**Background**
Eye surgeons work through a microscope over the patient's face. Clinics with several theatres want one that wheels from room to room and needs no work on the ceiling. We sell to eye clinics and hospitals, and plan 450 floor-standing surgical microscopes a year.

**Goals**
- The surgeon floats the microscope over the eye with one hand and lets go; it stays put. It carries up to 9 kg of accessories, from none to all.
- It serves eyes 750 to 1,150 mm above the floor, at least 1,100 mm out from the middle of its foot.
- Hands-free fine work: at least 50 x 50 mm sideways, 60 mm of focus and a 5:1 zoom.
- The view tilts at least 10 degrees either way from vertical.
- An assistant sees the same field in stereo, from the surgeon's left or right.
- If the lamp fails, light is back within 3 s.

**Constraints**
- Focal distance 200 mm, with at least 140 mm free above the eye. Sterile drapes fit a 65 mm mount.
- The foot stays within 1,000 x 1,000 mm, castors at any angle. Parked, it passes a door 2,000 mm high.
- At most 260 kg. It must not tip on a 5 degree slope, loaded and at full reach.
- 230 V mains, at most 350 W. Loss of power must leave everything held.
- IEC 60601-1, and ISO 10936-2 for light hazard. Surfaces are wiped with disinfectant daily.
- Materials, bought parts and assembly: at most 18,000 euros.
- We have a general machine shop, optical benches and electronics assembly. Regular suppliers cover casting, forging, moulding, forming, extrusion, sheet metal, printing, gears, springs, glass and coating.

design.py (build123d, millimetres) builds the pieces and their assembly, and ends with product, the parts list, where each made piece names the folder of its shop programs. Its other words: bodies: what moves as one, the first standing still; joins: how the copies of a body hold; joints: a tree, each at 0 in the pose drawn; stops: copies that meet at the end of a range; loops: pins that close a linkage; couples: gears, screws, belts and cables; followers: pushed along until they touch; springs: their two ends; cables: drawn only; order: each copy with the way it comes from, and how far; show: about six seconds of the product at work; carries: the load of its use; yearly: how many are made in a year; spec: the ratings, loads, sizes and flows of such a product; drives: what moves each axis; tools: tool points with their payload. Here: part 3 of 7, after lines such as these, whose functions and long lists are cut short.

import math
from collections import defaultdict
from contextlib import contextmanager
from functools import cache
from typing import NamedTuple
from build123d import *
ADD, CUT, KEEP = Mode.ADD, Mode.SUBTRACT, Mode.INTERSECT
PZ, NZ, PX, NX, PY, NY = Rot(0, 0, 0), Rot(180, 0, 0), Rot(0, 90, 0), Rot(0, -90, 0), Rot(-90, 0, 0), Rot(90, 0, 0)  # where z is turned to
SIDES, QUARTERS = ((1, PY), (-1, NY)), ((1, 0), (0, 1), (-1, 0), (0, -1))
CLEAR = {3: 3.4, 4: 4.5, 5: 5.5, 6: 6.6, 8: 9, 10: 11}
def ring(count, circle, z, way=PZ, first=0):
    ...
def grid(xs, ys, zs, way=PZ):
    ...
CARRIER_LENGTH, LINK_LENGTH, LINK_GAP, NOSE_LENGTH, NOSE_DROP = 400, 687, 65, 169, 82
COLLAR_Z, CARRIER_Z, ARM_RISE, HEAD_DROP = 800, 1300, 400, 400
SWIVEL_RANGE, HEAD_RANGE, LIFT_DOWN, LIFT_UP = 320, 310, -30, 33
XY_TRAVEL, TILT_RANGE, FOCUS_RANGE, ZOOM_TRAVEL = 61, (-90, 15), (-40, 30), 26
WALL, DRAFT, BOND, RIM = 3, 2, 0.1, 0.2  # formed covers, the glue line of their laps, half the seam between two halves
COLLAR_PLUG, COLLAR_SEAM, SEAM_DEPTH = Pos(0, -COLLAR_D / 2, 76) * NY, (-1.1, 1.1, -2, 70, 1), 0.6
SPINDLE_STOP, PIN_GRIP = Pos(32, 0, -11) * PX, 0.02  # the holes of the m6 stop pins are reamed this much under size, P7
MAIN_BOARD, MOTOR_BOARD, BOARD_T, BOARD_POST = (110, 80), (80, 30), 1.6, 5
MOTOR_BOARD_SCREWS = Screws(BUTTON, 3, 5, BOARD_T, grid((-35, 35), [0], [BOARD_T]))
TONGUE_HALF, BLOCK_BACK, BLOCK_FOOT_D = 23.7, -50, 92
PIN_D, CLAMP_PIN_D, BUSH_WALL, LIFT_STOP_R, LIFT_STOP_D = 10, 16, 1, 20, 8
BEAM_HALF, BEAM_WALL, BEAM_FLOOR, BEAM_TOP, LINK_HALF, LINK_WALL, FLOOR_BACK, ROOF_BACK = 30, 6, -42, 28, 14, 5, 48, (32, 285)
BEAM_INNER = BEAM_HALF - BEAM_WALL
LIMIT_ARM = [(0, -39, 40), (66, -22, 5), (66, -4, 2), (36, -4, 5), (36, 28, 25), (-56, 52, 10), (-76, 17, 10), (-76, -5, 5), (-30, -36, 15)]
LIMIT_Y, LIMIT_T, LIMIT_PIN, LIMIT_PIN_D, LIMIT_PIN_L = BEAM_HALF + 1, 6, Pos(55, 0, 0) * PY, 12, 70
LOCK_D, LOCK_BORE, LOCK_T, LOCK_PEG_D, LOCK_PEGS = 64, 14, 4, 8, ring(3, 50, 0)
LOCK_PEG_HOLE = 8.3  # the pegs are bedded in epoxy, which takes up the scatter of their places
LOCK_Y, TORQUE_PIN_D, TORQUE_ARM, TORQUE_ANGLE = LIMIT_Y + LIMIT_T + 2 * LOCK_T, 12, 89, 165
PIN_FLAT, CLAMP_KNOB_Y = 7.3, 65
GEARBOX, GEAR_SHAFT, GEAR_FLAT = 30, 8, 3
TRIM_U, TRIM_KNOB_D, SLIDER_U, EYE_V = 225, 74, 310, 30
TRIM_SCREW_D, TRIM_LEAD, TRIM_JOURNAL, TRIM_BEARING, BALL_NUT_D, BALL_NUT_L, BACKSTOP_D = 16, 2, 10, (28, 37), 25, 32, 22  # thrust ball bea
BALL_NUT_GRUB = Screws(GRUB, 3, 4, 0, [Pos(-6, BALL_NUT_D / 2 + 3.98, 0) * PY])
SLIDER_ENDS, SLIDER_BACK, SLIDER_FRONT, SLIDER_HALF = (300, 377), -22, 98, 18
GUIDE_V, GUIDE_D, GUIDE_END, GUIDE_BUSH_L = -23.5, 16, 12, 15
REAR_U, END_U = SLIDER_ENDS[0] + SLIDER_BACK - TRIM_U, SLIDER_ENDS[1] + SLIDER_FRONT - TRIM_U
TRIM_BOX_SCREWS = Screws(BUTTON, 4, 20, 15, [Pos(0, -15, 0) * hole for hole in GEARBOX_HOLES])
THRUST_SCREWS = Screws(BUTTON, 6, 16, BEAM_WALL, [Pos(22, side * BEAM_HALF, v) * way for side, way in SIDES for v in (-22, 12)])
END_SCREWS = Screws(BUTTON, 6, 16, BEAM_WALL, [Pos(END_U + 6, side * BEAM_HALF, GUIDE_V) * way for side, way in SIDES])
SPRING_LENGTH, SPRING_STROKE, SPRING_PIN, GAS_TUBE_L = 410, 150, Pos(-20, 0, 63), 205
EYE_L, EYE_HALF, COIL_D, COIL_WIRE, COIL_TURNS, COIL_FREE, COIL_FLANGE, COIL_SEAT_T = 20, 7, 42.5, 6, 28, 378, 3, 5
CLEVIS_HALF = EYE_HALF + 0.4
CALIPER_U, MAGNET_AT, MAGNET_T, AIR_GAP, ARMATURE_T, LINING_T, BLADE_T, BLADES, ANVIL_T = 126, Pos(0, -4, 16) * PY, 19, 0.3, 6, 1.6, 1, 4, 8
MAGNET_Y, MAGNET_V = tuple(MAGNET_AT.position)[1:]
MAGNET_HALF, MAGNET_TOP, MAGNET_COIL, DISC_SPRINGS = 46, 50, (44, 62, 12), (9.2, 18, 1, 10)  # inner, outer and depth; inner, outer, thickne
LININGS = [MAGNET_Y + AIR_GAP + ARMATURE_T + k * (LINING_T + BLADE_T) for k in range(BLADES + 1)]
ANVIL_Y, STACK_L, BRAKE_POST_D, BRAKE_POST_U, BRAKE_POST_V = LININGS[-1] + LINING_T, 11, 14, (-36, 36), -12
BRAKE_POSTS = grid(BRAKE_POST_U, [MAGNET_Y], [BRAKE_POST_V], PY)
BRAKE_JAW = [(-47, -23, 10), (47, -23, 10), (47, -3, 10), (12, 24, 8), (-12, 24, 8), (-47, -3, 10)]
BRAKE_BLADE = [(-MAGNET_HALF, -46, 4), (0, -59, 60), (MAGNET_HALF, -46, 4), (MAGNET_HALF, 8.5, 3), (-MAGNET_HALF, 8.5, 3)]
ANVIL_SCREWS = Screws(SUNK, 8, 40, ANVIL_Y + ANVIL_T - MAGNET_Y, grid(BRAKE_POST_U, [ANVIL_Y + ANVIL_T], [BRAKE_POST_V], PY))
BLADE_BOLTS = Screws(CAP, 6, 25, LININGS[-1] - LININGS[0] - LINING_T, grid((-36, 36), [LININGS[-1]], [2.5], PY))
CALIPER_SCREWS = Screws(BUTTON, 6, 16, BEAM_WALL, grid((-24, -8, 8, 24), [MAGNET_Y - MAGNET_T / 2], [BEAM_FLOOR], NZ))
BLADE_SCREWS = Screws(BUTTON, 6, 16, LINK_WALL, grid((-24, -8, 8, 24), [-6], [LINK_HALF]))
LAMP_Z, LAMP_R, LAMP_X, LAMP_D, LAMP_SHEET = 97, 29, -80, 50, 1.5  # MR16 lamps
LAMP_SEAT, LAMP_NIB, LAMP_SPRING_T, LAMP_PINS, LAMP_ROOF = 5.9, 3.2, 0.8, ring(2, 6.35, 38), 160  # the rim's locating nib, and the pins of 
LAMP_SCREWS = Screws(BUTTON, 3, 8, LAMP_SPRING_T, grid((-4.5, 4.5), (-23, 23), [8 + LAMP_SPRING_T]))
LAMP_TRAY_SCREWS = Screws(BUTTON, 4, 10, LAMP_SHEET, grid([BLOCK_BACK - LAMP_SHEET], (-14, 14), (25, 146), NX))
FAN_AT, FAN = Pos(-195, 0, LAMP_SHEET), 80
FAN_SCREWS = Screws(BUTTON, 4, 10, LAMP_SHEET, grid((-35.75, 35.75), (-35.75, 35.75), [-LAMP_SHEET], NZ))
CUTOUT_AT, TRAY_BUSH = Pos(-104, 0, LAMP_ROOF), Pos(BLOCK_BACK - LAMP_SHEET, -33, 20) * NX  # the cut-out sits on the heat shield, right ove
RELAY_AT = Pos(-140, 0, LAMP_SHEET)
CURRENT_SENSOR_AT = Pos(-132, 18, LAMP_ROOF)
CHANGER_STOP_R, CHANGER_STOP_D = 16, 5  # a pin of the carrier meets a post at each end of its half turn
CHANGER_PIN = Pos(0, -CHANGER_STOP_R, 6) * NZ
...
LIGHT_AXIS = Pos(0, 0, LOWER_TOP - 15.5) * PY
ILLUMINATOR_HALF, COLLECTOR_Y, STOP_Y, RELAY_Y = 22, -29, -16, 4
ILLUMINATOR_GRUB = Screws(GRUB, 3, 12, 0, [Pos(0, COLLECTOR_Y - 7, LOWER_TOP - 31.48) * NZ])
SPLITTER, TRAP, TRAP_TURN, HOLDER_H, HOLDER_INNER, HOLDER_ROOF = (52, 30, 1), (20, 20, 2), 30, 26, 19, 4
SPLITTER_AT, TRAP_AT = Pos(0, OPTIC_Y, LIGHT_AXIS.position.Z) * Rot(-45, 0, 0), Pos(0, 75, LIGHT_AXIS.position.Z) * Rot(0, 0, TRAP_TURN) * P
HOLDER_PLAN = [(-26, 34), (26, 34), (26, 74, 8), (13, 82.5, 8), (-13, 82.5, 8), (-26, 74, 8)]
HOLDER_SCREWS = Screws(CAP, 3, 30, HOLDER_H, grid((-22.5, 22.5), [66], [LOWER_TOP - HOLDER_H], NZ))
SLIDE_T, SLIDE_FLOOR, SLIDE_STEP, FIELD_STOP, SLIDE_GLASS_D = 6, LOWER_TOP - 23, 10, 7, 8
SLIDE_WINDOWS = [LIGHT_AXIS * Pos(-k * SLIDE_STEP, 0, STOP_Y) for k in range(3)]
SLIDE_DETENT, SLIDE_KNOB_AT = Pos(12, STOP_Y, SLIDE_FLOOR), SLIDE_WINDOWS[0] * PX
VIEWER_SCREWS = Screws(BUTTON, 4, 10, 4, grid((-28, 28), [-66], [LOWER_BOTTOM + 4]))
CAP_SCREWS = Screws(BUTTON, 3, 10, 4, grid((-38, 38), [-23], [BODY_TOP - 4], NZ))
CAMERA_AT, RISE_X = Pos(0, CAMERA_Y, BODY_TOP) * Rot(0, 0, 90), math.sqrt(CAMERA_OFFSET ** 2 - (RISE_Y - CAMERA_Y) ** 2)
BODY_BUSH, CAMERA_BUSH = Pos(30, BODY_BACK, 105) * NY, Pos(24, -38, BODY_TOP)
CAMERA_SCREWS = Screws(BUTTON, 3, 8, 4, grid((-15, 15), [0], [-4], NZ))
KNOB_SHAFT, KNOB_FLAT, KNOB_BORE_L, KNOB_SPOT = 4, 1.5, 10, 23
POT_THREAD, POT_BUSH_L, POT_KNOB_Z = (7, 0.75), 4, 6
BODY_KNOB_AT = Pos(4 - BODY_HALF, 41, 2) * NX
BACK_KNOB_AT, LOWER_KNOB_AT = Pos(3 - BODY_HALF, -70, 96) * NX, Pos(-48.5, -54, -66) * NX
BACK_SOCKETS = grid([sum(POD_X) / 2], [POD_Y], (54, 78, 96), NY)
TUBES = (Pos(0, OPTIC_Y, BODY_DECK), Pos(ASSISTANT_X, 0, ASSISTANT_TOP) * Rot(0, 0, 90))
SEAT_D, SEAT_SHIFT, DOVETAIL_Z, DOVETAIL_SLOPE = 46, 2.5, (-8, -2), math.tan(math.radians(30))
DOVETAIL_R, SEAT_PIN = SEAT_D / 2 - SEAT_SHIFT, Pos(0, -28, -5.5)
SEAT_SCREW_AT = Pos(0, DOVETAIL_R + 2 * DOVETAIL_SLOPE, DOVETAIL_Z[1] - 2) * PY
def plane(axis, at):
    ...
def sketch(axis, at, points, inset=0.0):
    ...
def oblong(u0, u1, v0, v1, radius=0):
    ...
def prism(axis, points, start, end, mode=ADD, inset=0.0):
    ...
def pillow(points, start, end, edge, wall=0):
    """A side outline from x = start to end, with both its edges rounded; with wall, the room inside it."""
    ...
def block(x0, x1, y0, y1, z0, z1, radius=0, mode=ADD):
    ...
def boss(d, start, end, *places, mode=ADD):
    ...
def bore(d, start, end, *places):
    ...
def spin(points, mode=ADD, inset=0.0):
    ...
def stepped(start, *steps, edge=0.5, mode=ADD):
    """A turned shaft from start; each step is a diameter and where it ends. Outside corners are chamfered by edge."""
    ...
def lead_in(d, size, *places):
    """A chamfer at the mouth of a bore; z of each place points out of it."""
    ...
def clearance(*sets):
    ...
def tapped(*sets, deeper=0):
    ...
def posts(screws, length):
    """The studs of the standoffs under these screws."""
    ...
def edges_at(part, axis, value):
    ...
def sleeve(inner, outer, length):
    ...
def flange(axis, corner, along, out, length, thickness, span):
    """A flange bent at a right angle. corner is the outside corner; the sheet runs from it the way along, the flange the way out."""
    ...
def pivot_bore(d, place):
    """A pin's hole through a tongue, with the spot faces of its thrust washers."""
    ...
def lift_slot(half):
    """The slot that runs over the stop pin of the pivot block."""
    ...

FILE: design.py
def make_limit_arm():
    with BuildPart() as arm:
        prism("y", LIMIT_ARM, LIMIT_Y, LIMIT_Y + LIMIT_T)
        bore(LOCK_BORE, 0, LOCK_Y, PY)
        bore(LIMIT_PIN_D + 1, 0, LOCK_Y, Pos(0, 0, 0.5) * LIMIT_PIN)  # a cradle for the beam's pin
        bore(LOCK_PEG_HOLE, 0, LOCK_Y, *[PY * peg for peg in LOCK_PEGS])
        lift_slot(LIMIT_Y + LIMIT_T)
    return arm.part


def make_lock_plate():
    with BuildPart() as plate:
        prism("y", [(-33, -40, 32), (TORQUE_ARM + 13, -11, 10), (TORQUE_ARM + 13, 11, 10), (-33, 40, 32)], LOCK_Y, LOCK_Y + LIMIT_T)
        bore(LOCK_BORE, 0, 60, PY)
        bore(LOCK_PEG_HOLE, 0, 60, *[PY * peg for peg in LOCK_PEGS])
        bore(TORQUE_PIN_D + 0.05, 0, 60, Pos(TORQUE_ARM, 0, 0) * PY)
    return plate.part


def make_clamp_sleeve():
    with BuildPart() as piece:
        stepped(LOCK_Y + LIMIT_T, (26, LOCK_Y + LIMIT_T + 1.5), (20, CLAMP_KNOB_Y), edge=0.3)
        bore(LOCK_BORE + 0.5, 0, CLAMP_KNOB_Y)
    return piece.part


def make_brake_magnet():
    inner, outer, depth = MAGNET_COIL
    with BuildPart() as magnet:
        block(-MAGNET_HALF, MAGNET_HALF, MAGNET_Y - MAGNET_T, MAGNET_Y, BEAM_FLOOR + BEAM_WALL, MAGNET_TOP)
        add(MAGNET_AT * NZ * sleeve(inner, outer, depth), mode=CUT)
        bore(DISC_SPRINGS[1] + 0.4, AIR_GAP - STACK_L, 0, MAGNET_AT)
        bore(4, outer / 2 - 1, MAGNET_HALF, MAGNET_AT * Pos(0, 0, -depth / 2) * NX)  # the coil's lead
        tapped(CALIPER_SCREWS)
        tapped(ANVIL_SCREWS, deeper=2)
    return magnet.part


def make_brake_armature():
    with BuildPart() as plate:
        prism("y", oblong(-MAGNET_HALF - 4, MAGNET_HALF + 4, BRAKE_POST_V - 14, MAGNET_TOP, 8), MAGNET_Y + AIR_GAP, LININGS[0])
        bore(BRAKE_POST_D, 0, MAGNET_T, *BRAKE_POSTS)
    return plate.part


def make_brake_lining():
    with BuildPart() as lining:
        prism("y", BRAKE_JAW, 0, LINING_T)
        bore(BRAKE_POST_D, 0, MAGNET_T, *BRAKE_POSTS)
    return lining.part


def make_brake_anvil():
    with BuildPart() as plate:
        prism("y", BRAKE_JAW, ANVIL_Y, ANVIL_Y + ANVIL_T, inset=-2)
        clearance(ANVIL_SCREWS)
    return plate.part


def make_brake_post():
    with BuildPart() as post:
        stepped(0, (BRAKE_POST_D - 0.2, ANVIL_Y - MAGNET_Y), edge=0.3)
        bore(ANVIL_SCREWS.d + 0.4, 0, ANVIL_Y - MAGNET_Y)
    return post.part


def make_brake_blade():
    with BuildPart() as blade:
        prism("y", BRAKE_BLADE, 0, BLADE_T)
        bore(CLEAR[BLADE_BOLTS.d], -BLADE_BOLTS.length, 0, *BLADE_BOLTS.places)
    return blade.part


def make_blade_holder():
    with BuildPart() as holder:
        block(-MAGNET_HALF, MAGNET_HALF, -16, LININGS[0] + LINING_T, -3, LINK_HALF - LINK_WALL)
        tapped(BLADE_SCREWS, BLADE_BOLTS, deeper=2)
    return holder.part


def make_coil_seat():
    with BuildPart() as seat:
        stepped(0, (COIL_D, COIL_FLANGE), (COIL_D - 2 * COIL_WIRE - 0.5, COIL_SEAT_T))
        bore(10.5, 0, COIL_SEAT_T)
    return seat.part


def make_balance_coil():
    return sleeve(COIL_D - 2 * COIL_WIRE, COIL_D, SPRING_FITTED - 2 * (EYE_L + COIL_FLANGE))


def make_thrust_block():
    with BuildPart() as piece:
        block(16, TRIM_BEARING[0], -BEAM_INNER, BEAM_INNER, -35, 20)
        block(-15, 16, -BEAM_INNER, -GEARBOX / 2, -35, 20)
        bore(TRIM_JOURNAL + 0.05, 15, 30, PX)
        bore(GUIDE_END, 16, 28, Pos(0, 0, GUIDE_V) * PX)
        clearance(TRIM_BOX_SCREWS)
        tapped(THRUST_SCREWS)
    return piece.part


def make_end_block():
    with BuildPart() as piece:
        block(END_U, END_U + 12, -BEAM_INNER, BEAM_INNER, -35, -12)
        bore(GUIDE_END, END_U, END_U + 12, Pos(0, 0, GUIDE_V) * PX)
        tapped(END_SCREWS)
    return piece.part


def make_guide_rod():
    with BuildPart() as rod:
        stepped(17, (GUIDE_END - 0.03, 28), (GUIDE_D + 6, REAR_U), (GUIDE_D - 0.04, END_U), (GUIDE_END - 0.03, END_U + 11))  # its collar stops the slider
    return rod.part


def make_spring_slider():
    with BuildPart() as slider:
        top = EYE_V + 12
        prism("y", [(SLIDER_BACK, -35, 1), (SLIDER_FRONT, -35, 1), (SLIDER_FRONT, -9, 2), (15, -9, 9), (15, top, 11), (SLIDER_BACK, top, 11)], -SLIDER_HALF, SLIDER_HALF)
        block(-30, 30, -CLEVIS_HALF, CLEVIS_HALF, EYE_V - 12, top, mode=CUT)
        bore(BALL_NUT_D, SLIDER_BACK, SLIDER_BACK + BALL_NUT_L, PX)
        bore(TRIM_SCREW_D + 1, SLIDER_BACK, SLIDER_FRONT, PX)
        tapped(BALL_NUT_GRUB)
        bore(GUIDE_D + 2 * BUSH_WALL, SLIDER_BACK, SLIDER_FRONT, Pos(0, 0, GUIDE_V) * PX)
        bore(PIN_D, -SLIDER_HALF, SLIDER_HALF, Pos(0, 0, EYE_V) * PY)
    return slider.part


def make_tilt_shaft():
    with BuildPart() as shaft:
        stepped(6, (GEAR_SHAFT - 0.03, GEARBOX / 2 + 0.1), (12, GEARBOX / 2 + 2.9), (GEAR_SHAFT - 0.03, 37))  # its collar is shut in by the gear lid
        block(GEAR_FLAT, 9, -9, 9, 0, GEARBOX / 2 + 0.1, mode=CUT)
        block(GEAR_FLAT, 9, -9, 9, 25, 37, mode=CUT)
    return shaft.part


def hand_knob(d, height):
    with BuildPart() as knob:
        spin([(0, 0), (d / 2, 0), (d / 2 - 1, height - 3), (d / 2 - 4, height), (0, height)])
        bore(GEAR_SHAFT, 0, 14)
        bore(4, 0, 12, Pos(0, 0, 7) * PX)
        bore(CLEAR[4], 12, d / 2, Pos(0, 0, 7) * PX)
    return knob.part


def make_balance_knob():
    with BuildPart() as knob:
        add(hand_knob(TRIM_KNOB_D, 22))
        bore(8, 19, 22, Pos(-25, 6, 0))
    return knob.part


def make_tilt_knob():
    return hand_knob(TILT_KNOB_D, 19)


def make_lamp_tray():
    with BuildPart() as tray:
        block(-240, BLOCK_BACK - 3 * LAMP_SHEET, -44, 44, 0, LAMP_SHEET)
        flange("y", (BLOCK_BACK, 0), (-1, 0), (0, 1), LAMP_ROOF - 3 * LAMP_SHEET, LAMP_SHEET, (-44, 44))
        flange("y", (BLOCK_BACK, LAMP_ROOF), (0, -1), (-1, 0), 100, LAMP_SHEET, (-44, 44))  # the heat shield
        bore(FAN - 4, -2, 1, FAN_AT)
        bore(MOTOR_D + 1, BLOCK_BACK - 2, BLOCK_BACK, *grid([0], [0], (LAMP_Z, LAMP_Z + LAMP_R), PX))
        bore(18, -2, 1, TRAY_BUSH)
        bore(CHANGER_STOP_D + 2, 0, 12, *CHANGER_POSTS)
        clearance(LAMP_TRAY_SCREWS, FAN_SCREWS.at(FAN_AT), CUTOUT_SCREWS.at(CUTOUT_AT, CURRENT_SENSOR_AT), RELAY_SCREWS.at(RELAY_AT))
    return tray.part


def make_lamp_carrier():
    with BuildPart() as carrier:
        block(-56, 56, -27, 27, 0, 8, 26.5)
        bore(44, 0, 8, *ring(2, 2 * LAMP_R, 0))
        bore(LAMP_D + 0.4, LAMP_SEAT, 8, *ring(2, 2 * LAMP_R, 0))
        for side in (1, -1):
            block(*sorted((side * LAMP_R, side * 60)), -LAMP_NIB / 2, LAMP_NIB / 2, LAMP_SEAT, 8, mode=CUT)
        bore(3.05, 0, 8)
        bore(CHANGER_STOP_D - PIN_GRIP, -2, 6, CHANGER_PIN)
        bore(3, 0, 10, Pos(0, 0, 3) * PY)
        bore(CLEAR[3], 10, 27, Pos(0, 0, 3) * PY)
        tapped(LAMP_SCREWS, deeper=1)
    return carrier.part


def make_lamp_spring():
    """Two forks, whose tips press each lamp's rim into its seat. A lamp is lifted against them and slid out, without tools."""
    with BuildPart() as spring:
        block(-LAMP_R - 4, LAMP_R + 4, -31, 31, 8, 8 + LAMP_SPRING_T, 2)
        for side in (1, -1):
            half = [(3, 26.5, 22), (LAMP_R - 3, 26.5), (LAMP_R - 1, 23.5, 2), (LAMP_R + 5, 23.5)]
            prism("z", [(side * u, v, *r) for u, v, *r in half] + [(side * u, -v, *r) for u, v, *r in half[::-1]], 8, 10, CUT)
        clearance(LAMP_SCREWS)
    return spring.part


def make_guide_socket():
    with BuildPart() as socket:
        stepped(-FILTER_LIP, (MOTOR_D - 0.04, FILTER_T + FERRULE_L))
        bore(FERRULE_D, 0, FILTER_T + FERRULE_L)
        bore(6.5, -FILTER_LIP, 0)  # the filter lies between this lip and the ferrule
        tapped(SOCKET_GRUB)
    return socket.part


def nose_casting():
    with BuildPart() as casting:
        prism("y", NOSE_TONGUE, -TONGUE_HALF, TONGUE_HALF)
        prism("y", [(51, BARREL_Z[0], 3), (68, BARREL_Z[0]), (68, 8, 3), (59, 8, 3), (59, -30, 4), (51, -35, 4)], -NOSE_HALF, NOSE_HALF)
        prism("y", oblong(54, NOSE_LENGTH - 20, *BARREL_Z), -NOSE_WEB, NOSE_WEB)
        boss(11, -NOSE_HALF, NOSE_HALF, Pos(NOSE_POST[0], 0, NOSE_POST[1]) * PY)
        boss(BARREL_D, *BARREL_Z, Pos(NOSE_LENGTH, 0, 0))
    return casting.part


def make_nose():
    with BuildPart() as casting:
        add(nose_casting())
        block(-40, 18, -CLEVIS_HALF, CLEVIS_HALF, 32, 90, 5.5, CUT)
        bore(PIN_D, -30, 30, SPRING_PIN * PY)
        for z in (0, LINK_GAP):
            pivot_bore(PIN_D, Pos(0, 0, z))
        bore(HEAD_BUSH_D, 0, 110, HEAD_AXIS)
        bore(8, -30, 30, NOSE_HOLE)
        bore(HEAD_BRAKE_D + 0.2, 0, 48, HEAD_AXIS)
        bore(47.5, THRUST_Z, 110, HEAD_AXIS)
        with BuildSketch(Plane(HEAD_AXIS).offset(16)):
            with BuildLine(mode=Mode.PRIVATE):
                groove = CenterArc((0, 0), HEAD_STOP_R, -HEAD_RANGE / 2 + 0.75, HEAD_RANGE - 1.5)
            SlotArc(groove, 6)
        extrude(amount=6, mode=CUT)
        tapped(HEAD_BRAKE_SCREWS.at(HEAD_AXIS), SAFETY_SCREW.at(HEAD_AXIS), *NOSE_SCREWS)
        bore(8, 0, 50, HEAD_AXIS * DRAG_AT)
        bore(9, 30, NOSE_LENGTH - 20, Pos(0, 0, LEAD_Z) * PX)
        block(*LEAD_SLOT, BARREL_Z[0], LEAD_Z + 5, 3.5, CUT)
    return casting.part


def make_head_shaft():
    key = make_key(*HEAD_KEY_SIZE)
    with BuildPart() as shaft:
        stepped(XY_TOP - WALL, (86, 15), (SHAFT_D - 0.02, 63.8), (24, 70.2), (SHAFT_D - 0.02, THRUST_Z + THRUST_T + 1), (27.6, HEAD_THREAD[0]), (SHAFT_D, HEAD_THREAD[1]))
        bore(SHAFT_BORE, 0, 120)
        add(HEAD_KEY * key, mode=CUT)  # keyseat to DIN 6885
        bore(5 - PIN_GRIP, 0, 10, HEAD_STOP)
        tapped(SHAFT_SCREWS)
    return shaft.part


def make_retaining_ring():
    with BuildPart() as nut:
        stepped(0, (46, RING_L), edge=1)
        bore(SHAFT_D, 0, RING_L)
        bore(SHAFT_D + 0.2, 0, RING_PILOT)
        bore(3.5, RING_L - 5, RING_L, *ring(2, 38, 0))
    return nut.part


def make_drag_pad():
    return sleeve(0, 6.5, 10)


# ---- Stages
def sensors(drive, travel, off=0, way=PZ):
    """Each switches when the flag's edge reaches its middle, just beyond the end of the travel."""
    return [drive * Pos(0, 0, off + end * (travel / 2 + NUT_L / 2 + OVERTRAVEL)) * way for end in (-1, 1)]


def stage_stops(rails, travel):
    """The tips of the stop pins."""
    return [rail * Pos(end * (travel / 2 + STOP_BEYOND + (PAD_L + STAGE_STOP_D) / 2), side * STAGE_STOP_Y, STAGE_STOP_TOP) for rail, side in zip(rails, (-1, 1)) for end in (-1, 1)]


def stage_holes(rails, drive, travel, off=0, deeper=0, way=PZ, wall=PLATE_T):
    tapped(DRIVE_SCREWS.at(drive), SENSOR_SCREW.at(*sensors(drive, travel, off, way)), *[RAIL_SCREWS.at(rail) for rail in rails], deeper=deeper)
    bore(STAGE_STOP_D - PIN_GRIP, -STAGE_STOP_TOP - wall, 0, *stage_stops(rails, travel))


def carriage_pads(rails):
    with Locations(*[rail * Pos(0, 0, (RAIL_H + STAGE_GAP) / 2) for rail in rails]):
        Box(PAD_L, 28, STAGE_GAP - RAIL_H)
    clearance(CARRIAGE_SCREWS.at(*rails))


def make_drive_bracket():
    with BuildPart() as bracket:
        block(-STAGE_GAP / 2, STAGE_GAP / 2 - 1, -16, 16, MOTOR_FACE - 12, BEARING_Z + 5)
        bore(11, MOTOR_FACE, BEARING_Z)
        bore(MOTOR_D, MOTOR_FACE - 12, MOTOR_FACE)
        bore(BEARING_SEAT, BEARING_Z, BEARING_Z + 5)
        bore(CLEAR[3], 0, 10, Pos(0, 0, -59) * PX)
        clearance(DRIVE_SCREWS)
        tapped(MOTOR_GRUB, RETAINER_SCREWS)
    return bracket.part


def make_bearing_retainer():
    with BuildPart() as plate:
        block(-7.8, 9.5, -16, 16, BEARING_Z + 5, BEARING_Z + 7, 2)
        bore(BEARING_SEAT - 1, BEARING_Z, BEARING_Z + 7)
        clearance(RETAINER_SCREWS)
    return plate.part


def lead_screw(tip):
    with BuildPart() as screw:
        stepped(MOTOR_FACE + 2, (9, BEARING_Z - 1), (8, BEARING_Z), (SCREW_D, tip), edge=0.3)
        bore(3.05, MOTOR_FACE, MOTOR_FACE + 10.5)
        tapped(SHAFT_GRUB)
    return screw.part


def make_lead_screw():
    return lead_screw(43.5)


def make_stage_screw():
    return lead_screw(XY_NUT + 38)


def make_lead_nut():
    with BuildPart() as nut:
        block(NUT_BACK, STAGE_GAP / 2, -11, 11, -NUT_L / 2, NUT_L / 2)
        bore(SCREW_D, -NUT_L / 2, NUT_L / 2)
        tapped(NUT_SCREWS)
    return nut.part


def make_sensor_flag():
    with BuildPart() as flag:
        prism("x", oblong(-FLAG_HALF, FLAG_HALF, -NUT_L / 2, NUT_L / 2, 1), NUT_BACK - FLAG_T, NUT_BACK)
    return flag.part

def make_xy_top_plate():
    with BuildPart() as plate:
        block(-92, 92, -92, 92, X_FACE, X_FACE + PLATE_T, 60)
        bore(XY_BORES[0], 0, 10)
        stage_holes(X_RAILS, X_DRIVE, XY_TRAVEL, XY_NUT, deeper=2)
        clearance(SHAFT_SCREWS)
        tapped(XY_COVER_SCREWS, posts(FLOOR_SCREWS, FLOOR_POST), posts(MOTOR_BOARD_SCREWS.at(XY_BOARD_AT), BOARD_POST))
    return plate.part


def make_xy_middle_plate():
    with BuildPart() as plate:
        prism("z", [(-56, -73.5, 14), (56, -73.5, 14), (56, 66, 14), (38, 80, 6), (14, 80, 4), (6, 73.5, 8), (-56, 73.5, 14)], Y_FACE, Y_FACE + PLATE_T)
        carriage_pads(X_RAILS)
        bore(XY_BORES[1], Y_FACE, Y_FACE + PLATE_T, XY_WINDOW)
        clearance(NUT_SCREWS.at(X_DRIVE * Pos(0, 0, XY_NUT)))
        stage_holes(Y_RAILS, Y_DRIVE, XY_TRAVEL, XY_NUT, deeper=2, way=NZ)
    return plate.part


def make_xy_bottom_plate():
    with BuildPart() as plate:
        prism("z", [(-63, -25, 4), (-30, -34, 10), (30, -34, 10), (63, -25, 4), (63, 25, 4), (32, 45, 4), (5, 45, 4), (-2, 34, 8), (-30, 34, 10), (-63, 25, 4)], NECK_TOP, NECK_TOP + PLATE_T)
        carriage_pads(Y_RAILS)
        bore(XY_BORES[2], NECK_TOP, NECK_TOP + PLATE_T)
        clearance(NUT_SCREWS.at(Y_DRIVE * Pos(0, 0, XY_NUT)), NECK_SCREWS)
    return plate.part


def make_neck():
    with BuildPart() as neck:
        stepped(NECK_BOTTOM, (NECK_D, NECK_STEP), (NECK_WAIST, NECK_TOP))
        bore(XY_BORES[2] + 4, NECK_BOTTOM, NECK_TOP)
        clearance(NECK_SCREWS)
        tapped(DISH_SCREWS.at(PZ, Rot(0, 0, 180)))
    return neck.part


# ---- Cranked carrier and tilt gear
def crank_casting():
    with BuildPart() as crank:
        prism("x", CRANK_SIDE, CRANK_LEFT, CRANK_RIGHT)
        prism("y", CRANK_BACK, -210, 50, KEEP)
        prism("x", GEAR_POCKET, CRANK_FLOOR, CRANK_RIGHT, CUT)
        prism("x", NECK_POCKET, CRANK_LEFT, 26, CUT)
        prism("x", [(-184, 178, 5), (-148, 178, 5), (-153, 193, 6), (-184, 193, 6)], 31, CRANK_FLOOR, CUT)
        boss(32, CRANK_FLOOR, WORM_X - WHEEL_WIDTH / 2 - 0.3, TILT_AXIS)
        boss(TILT_LUG_D, CRANK_FLOOR, WORM_X - WHEEL_WIDTH / 2 - 0.3, *TILT_LUGS)
        boss(14, CRANK_FLOOR - CRANK_RIGHT - GEAR_LID_T, -GEAR_LID_T, *GEAR_LID_SCREWS.places)
        boss(10, -57, -NECK_LID_T, *NECK_LID_SCREWS.places)
        prism("x", CRANK_SIDE, CRANK_LEFT, CRANK_RIGHT, KEEP)
    return crank.part


def make_cranked_carrier():
    with BuildPart() as crank:
        add(crank_casting())
        bore(TRUNNION_D + 3, CRANK_INNER, CRANK_RIGHT, TILT_AXIS)
        with BuildPart(mode=CUT):
            prism("x", CRANK_SIDE, *CRANK_SEAM, inset=-1)
            prism("x", CRANK_SIDE, *CRANK_SEAM, CUT, SEAM_DEPTH)
        bore(20, 296, 310)
        bore(16, -12, 6, CRANK_HOSE)
        bore(4.5, 25, 32, GRIP_WAY)
        tapped(GEAR_LID_SCREWS, NECK_LID_SCREWS, NECK_SCREWS.at(Pos(0, 0, HEAD_DROP)), WHEEL_SCREW_PLUG.at(TILT_AXIS))
        clearance(TILT_BOX_SCREWS.at(TILT_BOX), WORM_BLOCK_SCREWS.at(TILT_BOX))
    return crank.part


def make_gear_lid():
    with BuildPart() as lid:
        prism("x", CRANK_SIDE, CRANK_RIGHT, CRANK_RIGHT + GEAR_LID_T)
        block(0, 120, -210, 50, -30, 222, mode=KEEP)
        fillet(edges_at(lid, "x", CRANK_RIGHT + GEAR_LID_T), GEAR_LID_EDGE)
        bore(TRUNNION_END + 2, CRANK_RIGHT, 120, TILT_AXIS)
        bore(8.5, 0, 30, TILT_BOX * PY)
        bore(13, 0, GEARBOX / 2 + 3, TILT_BOX * PY)
        bore(GRIP_THREAD[0], -GRIP_STUD, 0, GRIP_AT)
        clearance(GEAR_LID_SCREWS)
    return lid.part


def make_neck_lid():
    with BuildPart() as lid:
        prism("x", CRANK_SIDE, CRANK_LEFT - NECK_LID_T, CRANK_LEFT)
        block(-40, 0, -210, 50, 178, 320, mode=KEEP)
        clearance(NECK_LID_SCREWS)
    return lid.part


def make_handgrip():
    r, stud = GRIP_D / 2, GRIP_THREAD[0] / 2
    with BuildPart() as grip:
        spin([(0, -GRIP_STUD), (stud - 0.5, -GRIP_STUD), (stud, 0.5 - GRIP_STUD), (stud, -1.5), (stud - 0.6, -1.5), (stud - 0.6, 0), (r - 3, 0), (r, GRIP_L - 20, 100), (r, GRIP_L - 3, 6), (r - 3, GRIP_L), (0, GRIP_L)])
        bore(GRIP_BORE, -GRIP_STUD, GRIP_L)
        bore(GRIP_THREAD[0], GRIP_L - GRIP_SOCKET, GRIP_L)
    return grip.part


def make_trunnion():
    with BuildPart() as shaft:
        stepped(-42, (TRUNNION_D - 0.04, WORM_X - WHEEL_WIDTH / 2), (TRUNNION_END - 0.03, TRUNNION_TIP))
        block(-20, 20, 3, 20, -50, 48, mode=CUT)
        prism("y", oblong(-2, 2, 81, 99, 1.99), 3.5, 10, CUT)  # keyseat to DIN 6885
        clearance(TRUNNION_SCREWS.at(TILT_AXIS.inverse()))
        bore(4.2, WHEEL_SCREW_FLOOR, TRUNNION_END, WHEEL_SCREW_AT)
        tapped(END_WASHER_SCREW)
    return shaft.part


def make_end_washer():
    with BuildPart() as washer:
        stepped(TRUNNION_TIP, (END_WASHER_D, TRUNNION_TIP + END_WASHER_T))
        clearance(END_WASHER_SCREW)
    return washer.part


def worm_blank():
    (start, end), tip, bevel = WORM_SPAN, WORM_D / 2 + MODULE, 3.5  # bevelled to the root, so that the thread runs out blunt
    with BuildPart() as blank:
        stepped(6, (GEAR_SHAFT - 0.03, 15.1), (12, 95.9), (GEAR_SHAFT - 0.04, 108))
        spin([(0, start), (tip - bevel, start), (tip, start + bevel), (tip, end - bevel), (tip - bevel, end), (0, end)])
    return blank.part


def make_worm():
    lead, slope = math.pi * MODULE, math.tan(math.radians(20))
    root, tip = WORM_D / 2 - 1.25 * MODULE, WORM_D / 2 + MODULE
    half = lambda r: lead / 4 + BACKLASH / 2 + (r - WORM_D / 2) * slope
    with BuildPart() as turn:
        with BuildLine():
            Helix(lead, lead, WORM_D / 2)
        with BuildSketch(Plane.XZ):
            Polygon((root, -half(root)), (tip + 0.3, -half(tip + 0.3)), (tip + 0.3, half(tip + 0.3)), (root, half(root)), align=None)
        sweep(is_frenet=True)
    with BuildPart() as worm:
        add(worm_blank())
        for k in range(-4, 5):
            add(Pos(0, 0, TILT_Y - TILT_KNOB_Y + (k - 0.5) * lead) * turn.part, mode=CUT)
        block(GEAR_FLAT, 9, -9, 9, 0, 15.1, mode=CUT)
    return worm.part


def teeth(module, count, backlash, turn=0.0):
    """The outline of an involute gear of 20 degrees."""
    pitch, involute = module * count / 2, lambda a: math.tan(a) - a
    base = pitch * math.cos(math.radians(20))
    half = lambda r: (math.pi * module / 2 - backlash) / (2 * pitch) + involute(math.radians(20)) - involute(math.acos(min(base / r, 1)))
    radii = (pitch - 1.25 * module, pitch - 0.5 * module, pitch + 0.25 * module, pitch + module)
    flank = [(r, -half(r)) for r in radii] + [(r, half(r)) for r in radii[::-1]]
    return [(r * math.cos(t := a + turn + 2 * math.pi * k / count), r * math.sin(t)) for k in range(count) for r, a in flank]


def make_worm_wheel():
    twist = WHEEL_WIDTH / WORM_D / WHEEL_TEETH
    with BuildPart() as wheel:
        for end in (-1, 1):
            with BuildSketch(Plane.XY.offset(end * WHEEL_WIDTH / 2)):
                Polygon(*teeth(MODULE, WHEEL_TEETH, BACKLASH, end * twist), align=None)
        loft(ruled=True)
        boss(WHEEL_HUB_D, WHEEL_WIDTH / 2, CRANK_RIGHT - WORM_X - 0.2)
        bore(TRUNNION_END, -10, 20)
        block(-2, 2, 0, 7.8, -10, 20, mode=CUT)
        bore(TILT_STOP_D - PIN_GRIP, -10, 20, Pos(TILT_STOP_R, 0, 0))
        tapped(WHEEL_SCREW.at(Pos(0, 0, -WORM_X)))
    return wheel.part


def make_worm_block():
    with BuildPart() as piece:
        block(96, 116, -15, 9, -19, 8)
        bore(GEAR_SHAFT, 90, 120, PX)
        tapped(WORM_BLOCK_SCREWS)
    return piece.part


# ---- Microscope
def make_focus_bracket():
    with BuildPart() as bracket:
        face = BODY_BACK - STAGE_GAP
        prism("y", oblong(-47, 47, -4, 49, 4), face - PLATE_T, face)
        carriage_pads([rail * Pos(FOCUS_OFF, 0, 0) for rail in FOCUS_RAILS])
        clearance(NUT_SCREWS.at(FOCUS_DRIVE * Pos(0, 0, FOCUS_NUT)))
        tapped(TRUNNION_SCREWS, deeper=2)
    return bracket.part


def head_plan(half, back, corner):
    """Seen from above: the front is a half circle round the optical axis."""
    return [(-half, back, corner), (half, back, corner), (half, OPTIC_Y + half, half), (-half, OPTIC_Y + half, half)]


def body_casting(stock=0):
    foot, plan, tower = BODY_FLOOR - stock, head_plan(BODY_HALF, BODY_BACK, 5), oblong(APRON_Y, BODY_STEP, 0, BODY_TOP, BODY_EDGE)
    with BuildPart() as room:
        prism("z", plan, foot, BODY_DECK - 10, inset=4)
        add(pillow(tower, -BODY_HALF, BODY_HALF, 7, 4))
        block(-60, 60, APRON_Y, BODY_BACK + 9, foot, 130, mode=CUT)
        boss(9, foot, BODY_DECK - 10, Pos(-37.6, 77.6, 0))  # room for the tip of the zoom's cam
        bore(11, 0, 180, *[p * NZ for p in BODY_SCREWS.places])
        for side, _ in SIDES:
            block(*sorted((side * 48, side * 60)), 57, 75, foot, 130, mode=CUT)  # the seats of the front windows
    with BuildPart() as body:
        prism("z", head_plan(BODY_HALF, APRON_Y, APRON_R), foot, BODY_DECK)
        fillet(edges_at(body, "z", BODY_DECK), BODY_EDGE)
        add(pillow(tower, -BODY_HALF, BODY_HALF, 7))
        prism("z", plan, foot, BODY_TOP, KEEP)
        add(room.part, mode=CUT)
    return body.part


def tube_seat(seat):
    low, high = DOVETAIL_Z
    bore(SEAT_D + 0.2, -11, 1, seat * Pos(0, SEAT_SHIFT, 0))
    with Locations(seat * Pos(0, 0, (low + high) / 2)):
        Cone(DOVETAIL_R + (high - low) * DOVETAIL_SLOPE, DOVETAIL_R, high - low, mode=CUT)
    bore(4, 0, 36, seat * SEAT_SCREW_AT)
    bore(3, -1, 6, seat * SEAT_PIN)


def lens_seats(k, bottom, top):
    bore(LENS_STOP, bottom, top, *CHANNELS)
    bore(ZOOM_LENS_D, ZOOM_LENSES[k], top, *CHANNELS)
    lead_in(ZOOM_LENS_D, 0.4, *[channel * Pos(0, 0, top) for channel in CHANNELS])


def make_microscope_body():
    with BuildPart() as body:
        add(body_casting())
        tube_seat(TUBES[0])
        bore(POT_THREAD[0], -1, 6, BODY_KNOB_AT)
        bore(12, 50, BODY_HALF, ZOOM_AXIS)
        bore(PORT_D, -5, 10, *PORTS)
        bore(14, -5, 1, CAMERA_AT)
        bore(18, -10, 1, BODY_BUSH)
        bore(10, -5, 1, CAMERA_BUSH)
        stage_holes(FOCUS_RAILS, FOCUS_DRIVE, FOCUS_TRAVEL, FOCUS_NUT + FOCUS_OFF, deeper=5, wall=10)
        tapped(BODY_SCREWS)
        clearance(CAP_SCREWS, CAMERA_SCREWS.at(CAMERA_AT))
    return body.part


@cache
def back_form(wall=0):
    rake = [(BODY_FLOOR, BODY_HALF - 0.5, APRON_Y, APRON_R), (APRON_Z + 4, BODY_HALF + 0.5, BACK_Y - 1.5, BACK_EDGE - 2)]
    with BuildPart() as apron:
        loft([sketch("z", z, head_plan(*row), wall).face() for z, *row in rake], ruled=True)
        block(-60, 60, -150, 0, APRON_Z + 4, 150)
    with BuildPart() as shape:
        add(pillow(BACK_SIDE, -BODY_HALF, BODY_HALF, BACK_EDGE, wall))
        add(apron.part, mode=KEEP)
        with BuildPart():
            add(pillow(POD_SIDE, *POD_X, POD_EDGE, wall))
            if wall:
                split(bisect_by=plane("z", BODY_TOP - 1), keep=Keep.BOTTOM)
        add(pillow(PANEL_SIDE, *PANEL_X, 4, wall))
        block(-60, 60, -150, BODY_BACK, BODY_FLOOR + 1.7 * wall, 150, mode=KEEP)
    return shape.part


def focus_cover_casting():
    with BuildPart() as cover:
        add(back_form())
        add(back_form(3), mode=CUT)
        prism("x", oblong(TILT_Y - 12, -30, TILT_Z - FOCUS_RANGE[1] - 12, TILT_Z - FOCUS_RANGE[0] + 12, 11), 50, 60, CUT)
        for seam in BACK_SEAMS:
            prism("y", oblong(*seam), BACK_Y - 1, BACK_Y + 0.8, CUT)
    return cover.part


def make_focus_cover():
    with BuildPart() as cover:
        add(focus_cover_casting())
        tapped(BACK_SCREWS)
        bore(16, -4, 1, BODY_HOSE)
        bore(20, BODY_FLOOR, BODY_FLOOR + 7, Pos(0, -98, 0))
        bore(10, -6, 1, *BACK_SOCKETS)
        bore(POT_THREAD[0], -1, 6, BACK_KNOB_AT)
    return cover.part


def camera_cap_casting():
    with BuildPart() as cap:
        prism("z", CAP_PLAN, BODY_TOP + CAP_PLINTH, CAP_TOP)
        fillet(edges_at(cap, "z", CAP_TOP), CAP_EDGE)
        prism("z", CAP_PLAN, BODY_TOP, BODY_TOP + CAP_PLINTH, inset=CAP_PLINTH)
        with BuildPart(mode=CUT):
            prism("z", CAP_PLAN, BODY_TOP, CAP_TOP - 3, inset=CAP_PLINTH + 3)
            for x, y, _ in [place.position for place in CAP_SCREWS.places]:
                block(*sorted((x - math.copysign(4, x), 2 * x)), y - 4, y + 4, BODY_TOP, CAP_TOP, 3, CUT)
    return cap.part


def make_camera_cap():
    with BuildPart() as cap:
        add(camera_cap_casting())
        tapped(CAP_SCREWS)
    return cap.part


def make_optics_plate():
    with BuildPart() as plate:
        prism("z", head_plan(BODY_HALF, APRON_Y, APRON_R), LOWER_TOP, BODY_FLOOR)
        lens_seats(0, LOWER_TOP, BODY_FLOOR)
        bore(20, LOWER_TOP, BODY_FLOOR, Pos(0, -98, 0))
        bore(PORT_D, -PRISM, 0, *PICK_OFFS)
        bore(5, 0, OPTICS_T, *ZOOM_RODS)
        clearance(ZOOM_WALL_SCREWS, BODY_SCREWS, BACK_SCREWS)
        tapped(LOWER_SCREWS, HOLDER_SCREWS, ILLUMINATOR_SCREWS, ZOOM_SCREWS, HUB_SCREWS.at(SWING_AXIS))
    return plate.part


def lower_housing_casting():
    with BuildPart() as housing:
        loft([sketch("z", z, head_plan(*row)).face() for z, *row in LOWER_ROWS])
        with BuildPart(mode=CUT):
            loft([sketch("z", z, head_plan(*row), 3.5).face() for z, *row in LOWER_ROWS])
            split(bisect_by=plane("z", LOWER_BOTTOM + 4))
        boss(13, -LOWER_SCREWS.grip, 0, *LOWER_SCREWS.places)
        x, y, z = LOWER_KNOB_AT.position
        prism("y", [(x, z - 10), (x, z + 6), (x - 4.5, z + 6)], y - 6, y + 6)
        block(-60, 60, OPTIC_Y - SWING_WEB - 4, 110, FOOT_Z - 0.5, LOWER_TOP, mode=CUT)
    return housing.part


def make_lower_housing():
    with BuildPart() as housing:
        add(lower_housing_casting())
        bore(OBJECTIVE_D, LOWER_BOTTOM, LOWER_BOTTOM + 5, Pos(0, OPTIC_Y, 0))
        bore(POT_THREAD[0], -1, 6, LOWER_KNOB_AT)
        bore(5, 40, 60, SLIDE_KNOB_AT)
        tapped(BLANKING_SCREWS[1])
        bore(20, LOWER_BOTTOM, LOWER_BOTTOM + 5, Pos(0, -90, 0))
        clearance(LOWER_SCREWS, VIEWER_SCREWS)
    return housing.part


def viewer_casting():
    half, back, front, bottom = VIEWER
    with BuildPart() as housing:
        block(-half, half, back, front, bottom, LOWER_BOTTOM, 8)
        fillet(edges_at(housing, "z", bottom), 4)
        block(11 - half, half - 11, back + 12, front - 19, bottom + 4, LOWER_BOTTOM, 4, CUT)
        split(bisect_by=Plane(SLIT_AT), keep=Keep.BOTTOM)
    return housing.part


def make_slit_housing():
    with BuildPart() as housing:
        add(viewer_casting())
        prism("y", oblong(*SLIT_RECESS), VIEWER[1], VIEWER[1] + 1, CUT)
        tapped(VIEWER_SCREWS, BLANKING_SCREWS[0])
        bore(SLIT_GRUB.d, -SLIT_GRUB.length - 1, SLIT_GRUB.sink, *SLIT_GRUB.at(SLIT_AT).places)
        bore(SLIT_ROD_D + 0.05, -VIEWER[0], VIEWER[0], SLIT_AT * SLIT_ROD)
        bore(SLIT_D, -SLIT_L, 0, SLIT_AT)
        bore(4.5, -13, 1, Pos(16, VIEWER[1], -112) * NY)
    return housing.part


def slit_barrel_blank():
    with BuildPart() as barrel:
        stepped(-SLIT_L, (SLIT_D - 0.06, 0))
        bore(*SLIT_LENS, 0)
        bore(*SLIT_WAY, 0)
        bore(SLIT_STOP, -SLIT_L, 0)
        bore(SLIT_CONDENSER[0], -SLIT_L, SLIT_CONDENSER[1])
        bore(SLIT_LED_D, -SLIT_L, SLIT_LED_SEAT)
    return barrel.part


def make_slit_barrel():
    with BuildPart() as barrel:
        add(slit_barrel_blank())
        block(-SLIT_D, SLIT_D, FOIL_SLOT[0], SLIT_D, *FOIL_SLOT[1:], mode=CUT)
    return barrel.part


def make_slit_foil():
    with BuildPart() as foil:
        block(-2 * SLIT_PITCH, 2 * SLIT_PITCH, -2, SLIT_ROD_Y + 2.5, FOIL_Z, FOIL_Z + FOIL_T, 1)
        for x, width in zip((-SLIT_PITCH, 0, SLIT_PITCH), SLIT_WIDTHS):
            block(x - width / 2, x + width / 2, -SLIT_HEIGHT / 2, SLIT_HEIGHT / 2, FOIL_Z, FOIL_Z + FOIL_T, mode=CUT)
    return foil.part


def slit_rod_blank():
    seat = VIEWER[0] + SLIT_PITCH
    with BuildPart() as rod:
        stepped(1 - seat - KNOB_BORE_L, (KNOB_SHAFT - 0.02, -seat), (SLIT_ROD_D, seat), (KNOB_SHAFT - 0.02, seat + KNOB_BORE_L - 1), edge=0.3)
        spin(oblong(SLIT_SEAL[0] / 2, SLIT_ROD_D, SLIT_BEARING - 1, SLIT_BEARING + 1), CUT)
    return rod.part


def make_slit_rod():
    seat = VIEWER[0] + SLIT_PITCH
    with BuildPart() as rod:
        add(slit_rod_blank())
        block(SLIT_ROD_FLAT, SLIT_ROD_D, -SLIT_ROD_D, SLIT_ROD_D, -seat, 2 * SLIT_PITCH + 0.1, mode=CUT)
        knob_flat(Pos(0, 0, seat), NZ * Pos(0, 0, seat))
    return rod.part


def make_objective_mount():
    with BuildPart() as mount:
        stepped(0, (OBJECTIVE_D - 0.06, 4), (OBJECTIVE_D + 4, 7))
        bore(OBJECTIVE_THREAD, 0, 7)
    return mount.part


def make_objective_cell():
    with BuildPart() as cell:
        stepped(-12, (OBJECTIVE_D, 0), (OBJECTIVE_THREAD - 1.6, 2), (OBJECTIVE_THREAD, 6.5))
        bore(53, -12, 7)
        bore(55.06, -10, 7)
    return cell.part


def make_illuminator():
    with BuildPart() as piece:
        block(-ILLUMINATOR_HALF, ILLUMINATOR_HALF, COLLECTOR_Y - 12, 18, LOWER_TOP - 31, LOWER_TOP)
        bore(FERRULE_D, COLLECTOR_Y - 12, 18, LIGHT_AXIS)
        tapped(ILLUMINATOR_GRUB)
        bore(ZOOM_LENS_D, COLLECTOR_Y, 18, LIGHT_AXIS)
        bore(25, RELAY_Y, 18, LIGHT_AXIS)
        block(-30, 30, STOP_Y - SLIDE_T / 2, STOP_Y + SLIDE_T / 2, SLIDE_FLOOR, LOWER_TOP, mode=CUT)
        bore(4, -10, 1, SLIDE_DETENT)
        add(SWING_AXIS * Pos(0, 0, FOOT_Z - 0.5) * sleeve(SWING_D - 1, 2 * BODY_HALF + 1, FOOT_T), mode=CUT)
        clearance(ILLUMINATOR_SCREWS)
    return piece.part


def make_splitter_holder():
    bottom, (x0, y0, _) = LOWER_TOP - HOLDER_H, (TRAP_AT * Pos(0, 0, TRAP[2])).position
    near, middle, far = [(x, y0 + (x - x0) * math.tan(math.radians(TRAP_TURN))) for x in (-HOLDER_INNER, -5, 4)]  # along the glass's seat
    with BuildPart() as holder:
        prism("z", HOLDER_PLAN, bottom, LOWER_TOP)
        prism("z", [(-HOLDER_INNER, 0), (HOLDER_INNER, 0), (HOLDER_INNER, 90), (far[0], 90), far, (*near, 5)], bottom, LOWER_TOP - HOLDER_ROOF, CUT)
        prism("z", [(-HOLDER_INNER, 0), (HOLDER_INNER, 0), (HOLDER_INNER, 74, 5), (*middle, 5), (*near, 5)], bottom, LOWER_TOP, CUT)
        split(bisect_by=Plane(SPLITTER_AT * Pos(0, 0, SPLITTER[2])), keep=Keep.TOP)
        clearance(HOLDER_SCREWS)
        bore(5, -ZOOM_SCREWS.length - 2, 0, *ZOOM_SCREWS.places)  # room for the tips of the zoom's screws
    return holder.part


def make_filter_slide():
    left, right, low, top = -ILLUMINATOR_HALF - 2 * SLIDE_STEP, ILLUMINATOR_HALF, SLIDE_FLOOR + 0.05, LOWER_TOP - 0.05
    with BuildPart() as slide:
        block(left - 3, right + 3, STOP_Y - SLIDE_T / 2 + 0.05, STOP_Y + SLIDE_T / 2 - 0.05, low - 2.5, top)
        block(left, right, -30, 0, low - 3, low, mode=CUT)  # the two ears are its stops
        bore(FIELD_STOP, -SLIDE_T, SLIDE_T, *SLIDE_WINDOWS)
        bore(SLIDE_GLASS_D, 0, SLIDE_T, *SLIDE_WINDOWS)
        bore(2.2, 0, 2, *[SLIDE_DETENT * Pos(-k * SLIDE_STEP, 0, 0) for k in range(3)])
        bore(4, 14, 30, SLIDE_KNOB_AT)
    return slide.part


def make_zoom_wall():
    with BuildPart() as wall:
        prism("y", [(-14, BODY_FLOOR), (44, BODY_FLOOR), (44, 60, 2), (24, 60, 2), (14, 30, 8), (-41, 30, 5), (-41, 0, 5), (-14, -18, 8)], *ZOOM_WALL_Y)
        tapped(ZOOM_WALL_SCREWS)
        tapped(posts(MOTOR_BOARD_SCREWS.at(HEAD_BOARD_AT), BOARD_POST), deeper=2)
    return wall.part


def make_zoom_carriage():
    with BuildPart() as carriage:
        left = 0.5 - ZOOM_ARM[0]
        prism("z", [(left, 35), (33, 35, 6), (33, 57, 6), (left, 57)], *ZOOM_CARRIAGE)
        block(left, left + 4, 35, 49, ZOOM_CARRIAGE[1], ZOOM_Z + 3.3)
        with BuildSketch(plane("x", left)):
            with Locations((ZOOM_Y + ZOOM_CRANK - 2.6, ZOOM_Z)):
                SlotCenterToCenter(6, ZOOM_SLOT)
        extrude(amount=4, mode=CUT)
        lens_seats(3, *ZOOM_CARRIAGE)
        bore(ZOOM_SLEEVE_D, 0, 100, *ZOOM_RODS)
    return carriage.part


def make_zoom_cell():
    with BuildPart() as cell:
        x, y, z = ZOOM_FOLLOWER.position
        prism("z", [(-32.5, y - 3), (32.5, y - 3, 6), (32.5, 56, 6), (-32.5, 56, 6)], *ZOOM_CELL)
        block(-32.5, x, y - 3, y + 3, ZOOM_CELL[1], z + 3.5)
        bore(3, 0, 10, ZOOM_FOLLOWER)
        lens_seats(1, *ZOOM_CELL)
        bore(ZOOM_SLEEVE_D, 0, 100, *ZOOM_RODS)
    return cell.part


def make_zoom_sleeve():
    """Two guide the cell, and two the carriage. Their outer ends are the zoom's stops."""
    with BuildPart() as piece:
        stepped(0, (ZOOM_SLEEVE_D + 0.02, TOP_BRIDGE[0] - ZOOM_REACH - ZOOM_CARRIAGE[0]), (8.4, ZOOM_SLEEVE_L), edge=0.3)
        bore(5.05, 0, ZOOM_SLEEVE_L)
    return piece.part


def zoom_cell_lift(lift):
    """The lift of the lower negative lens at which parallel light stays parallel, for this lift of the upper one."""
    image, focus = ZOOM_LENSES[4] - ZOOM_F[4], ZOOM_LENSES[0] + ZOOM_F[0]
    for z, f in ((ZOOM_LENSES[3] + lift, ZOOM_F[3]), (ZOOM_LENSES[2], ZOOM_F[2])):
        image = z + 1 / (1 / (image - z) - 1 / f)
    return (focus + image) / 2 - math.sqrt((focus - image) ** 2 / 4 + (focus - image) * ZOOM_F[1]) - ZOOM_LENSES[1]


def zoom_cam_point(lift):
    turned = ZOOM_AXIS * Rot(0, 0, -math.degrees(math.asin(lift / ZOOM_CRANK)))
    return tuple((turned.inverse() * Pos(0, 0, zoom_cell_lift(lift)) * ZOOM_FOLLOWER).position)[:2]


def make_middle_bridge():
    with BuildPart() as bridge:
        block(-21.5, 21.5, 35, 84, *MIDDLE_BRIDGE, 6)
        lens_seats(2, *MIDDLE_BRIDGE)
        clearance(ZOOM_SCREWS)
    return bridge.part


def make_zoom_bridge():
    left, right, back = -ZOOM_MOTOR, 14 - ZOOM_MOTOR, ZOOM_Y - 12
    with BuildPart() as bridge:
        prism("z", [(left, back), (right, back), (right, 36, 4.2), (44, 36, 2), (44, 56, 2), (16, 84, 4), (-16, 84, 4), (-31, 56, 4), (-31, 42, 4), (left, 37.7, 4.5)], *TOP_BRIDGE)
        block(left, right, back, 36, TOP_BRIDGE[1], ZOOM_Z + 12)
        bore(MOTOR_D, 0, ZOOM_MOTOR, ZOOM_AXIS)
        lens_seats(4, *TOP_BRIDGE)
        bore(5.05, 0, 100, *ZOOM_RODS)
        clearance(ZOOM_SCREWS)
        tapped(ZOOM_MOTOR_GRUB.at(ZOOM_AXIS))
    return bridge.part


def make_zoom_crank():
    width, depth = ZOOM_BLADE
    with BuildPart() as crank:
        prism("z", ZOOM_CAM, ZOOM_ARM[0], ZOOM_ARM[0] + ZOOM_CAM_T)
        with BuildSketch(Plane.XY.offset(ZOOM_ARM[0])):
            with BuildLine(mode=Mode.PRIVATE):
                track = Spline([zoom_cam_point(lift) for lift in range(-math.ceil(ZOOM_REACH), math.ceil(ZOOM_REACH) + 1)])
                middle = Spline([track @ (k / 20) + (track % (k / 20)).rotate(Axis.Z, 90) * ZOOM_PLAY / 2 for k in range(21)])
            SlotArc(middle, 3 + ZOOM_PLAY)
        extrude(amount=ZOOM_CAM_T, mode=CUT)
        boss(11, ZOOM_MOTOR + 1, ZOOM_ARM[1])
        block(-7, 7, -width / 2, width / 2, ZOOM_ARM[1] - depth, ZOOM_ARM[1], mode=CUT)
        bore(3, *ZOOM_ARM, Pos(0, ZOOM_CRANK, 0))
        tapped(ZOOM_KNOB_SCREW, ZOOM_CRANK_GRUB)
        bore(3.05, ZOOM_MOTOR, ZOOM_MOTOR + 10.5)
    return crank.part

def make_zoom_knob():
    (width, depth), face = ZOOM_BLADE, BODY_HALF + 0.5
    with BuildPart() as knob:
        spin([(0, ZOOM_ARM[1] - depth), (5.97, ZOOM_ARM[1] - depth), (5.97, face), (21, face), (21, face + 8), (18, face + 11), (0, face + 11)])
        for side in (1, -1):
            block(-7, 7, *sorted((side * (width / 2 - 0.02), side * 7)), 0, ZOOM_ARM[1] + 0.2, mode=CUT)
        clearance(ZOOM_KNOB_SCREW)
    return knob.part


@cache
def assistant_form(wall=0):
    """The tower: a half circle toward the body, and half an ellipse that bulges away from it."""
    r, sections = ASSISTANT_D / 2 - wall, []
    for z, reach in ASSISTANT_BULGE:
        with BuildSketch(Plane(Pos(ASSISTANT_X, 0, z))) as section:
            with BuildLine():
                CenterArc((0, 0), r, -90, 180)
                add(Edge.make_ellipse(reach - wall, r, start_angle=90, end_angle=270))
            make_face()
        sections.append(section.sketch.face())
    with BuildPart() as tower:
        loft(sections)
    return tower.part


def assistant_casting():
    with BuildPart() as arm:
        prism("z", [(ASSISTANT_X - 10, ASSISTANT_ARM[0][1], 12), *[(0, y, 12) for _, y, _ in ASSISTANT_ARM[:2]], *ASSISTANT_ARM[2:], (ASSISTANT_X - 10, 29, 12)], BODY_FLOOR, ASSISTANT_ARM_TOP)
        fillet(edges_at(arm, "z", ASSISTANT_ARM_TOP), ASSISTANT_EDGE)
        split(bisect_by=plane("x", ASSISTANT_FACE), keep=Keep.BOTTOM)
    with BuildPart() as room:
        add(assistant_form(4))
        block(-200, 0, -15, 15, BODY_FLOOR, ASSISTANT_TOP - 10, mode=KEEP)
        block(ASSISTANT_X - 17, ASSISTANT_X + 17, -DRUM_HALF - 0.2, DRUM_HALF + 0.2, BODY_FLOOR, ASSISTANT_TOP - 10, 4)
        block(ASSISTANT_X, ASSISTANT_FACE - 3, 0.5 - TUNNEL_HALF, TUNNEL_HALF - 0.5, BODY_FLOOR, TUNNEL_TOP - 0.5)
        for y, x, under in ASSISTANT_CHANNELS:
            block(x - PRISM - 0.5, ASSISTANT_FACE - 3, under - PRISM / 2 - 1, y + PRISM / 2 + 1, BODY_FLOOR, TUNNEL_TOP - 0.5)
        x, y, _ = ASSISTANT_SCREWS.places[-1].position
        block(x - 4, 0, y - 4, y + 4, BODY_FLOOR, 0, 3, CUT)
    with BuildPart() as housing:
        add(assistant_form())
        add(arm.part)
        add(room.part, mode=CUT)
        split(bisect_by=Plane(CHIN_AT).offset(-CHIN_T), keep=Keep.BOTTOM)
    return housing.part


def make_assistant_housing():
    with BuildPart() as housing:
        add(assistant_casting())
        tube_seat(TUBES[1])
        block(*RELAY_WAY, -TUNNEL_HALF, TUNNEL_HALF, BODY_FLOOR, TUNNEL_TOP, 6.5, CUT)
        bore(CHANGER_SHAFT_D, -40, 40, ASSISTANT_SHAFT * PY)
        bore(KNOB_SPOT, BULGE_HALF, 40, *[ASSISTANT_SHAFT * way for _, way in SIDES])
        bore(PORT_D, -4, 0, *[Pos(ASSISTANT_FACE, y, ASSISTANT_Z) * PX for y, _, _ in ASSISTANT_CHANNELS])
        bore(6.1, -40, 40, DRUM_AT)
        bore(4, 0, 40, DRUM_AT * Pos(0, -DETENT_R, 0))
        tapped(ASSISTANT_SCREWS, CHIN_SCREWS)
    return housing.part


def make_assistant_chin():
    with BuildPart() as chin:
        add(assistant_form())
        split(bisect_by=Plane(CHIN_AT), keep=Keep.BOTTOM)
        split(bisect_by=Plane(CHIN_AT).offset(-CHIN_T))
        split(bisect_by=plane("z", BODY_FLOOR + 0.3))
        clearance(CHIN_SCREWS)
    return chin.part
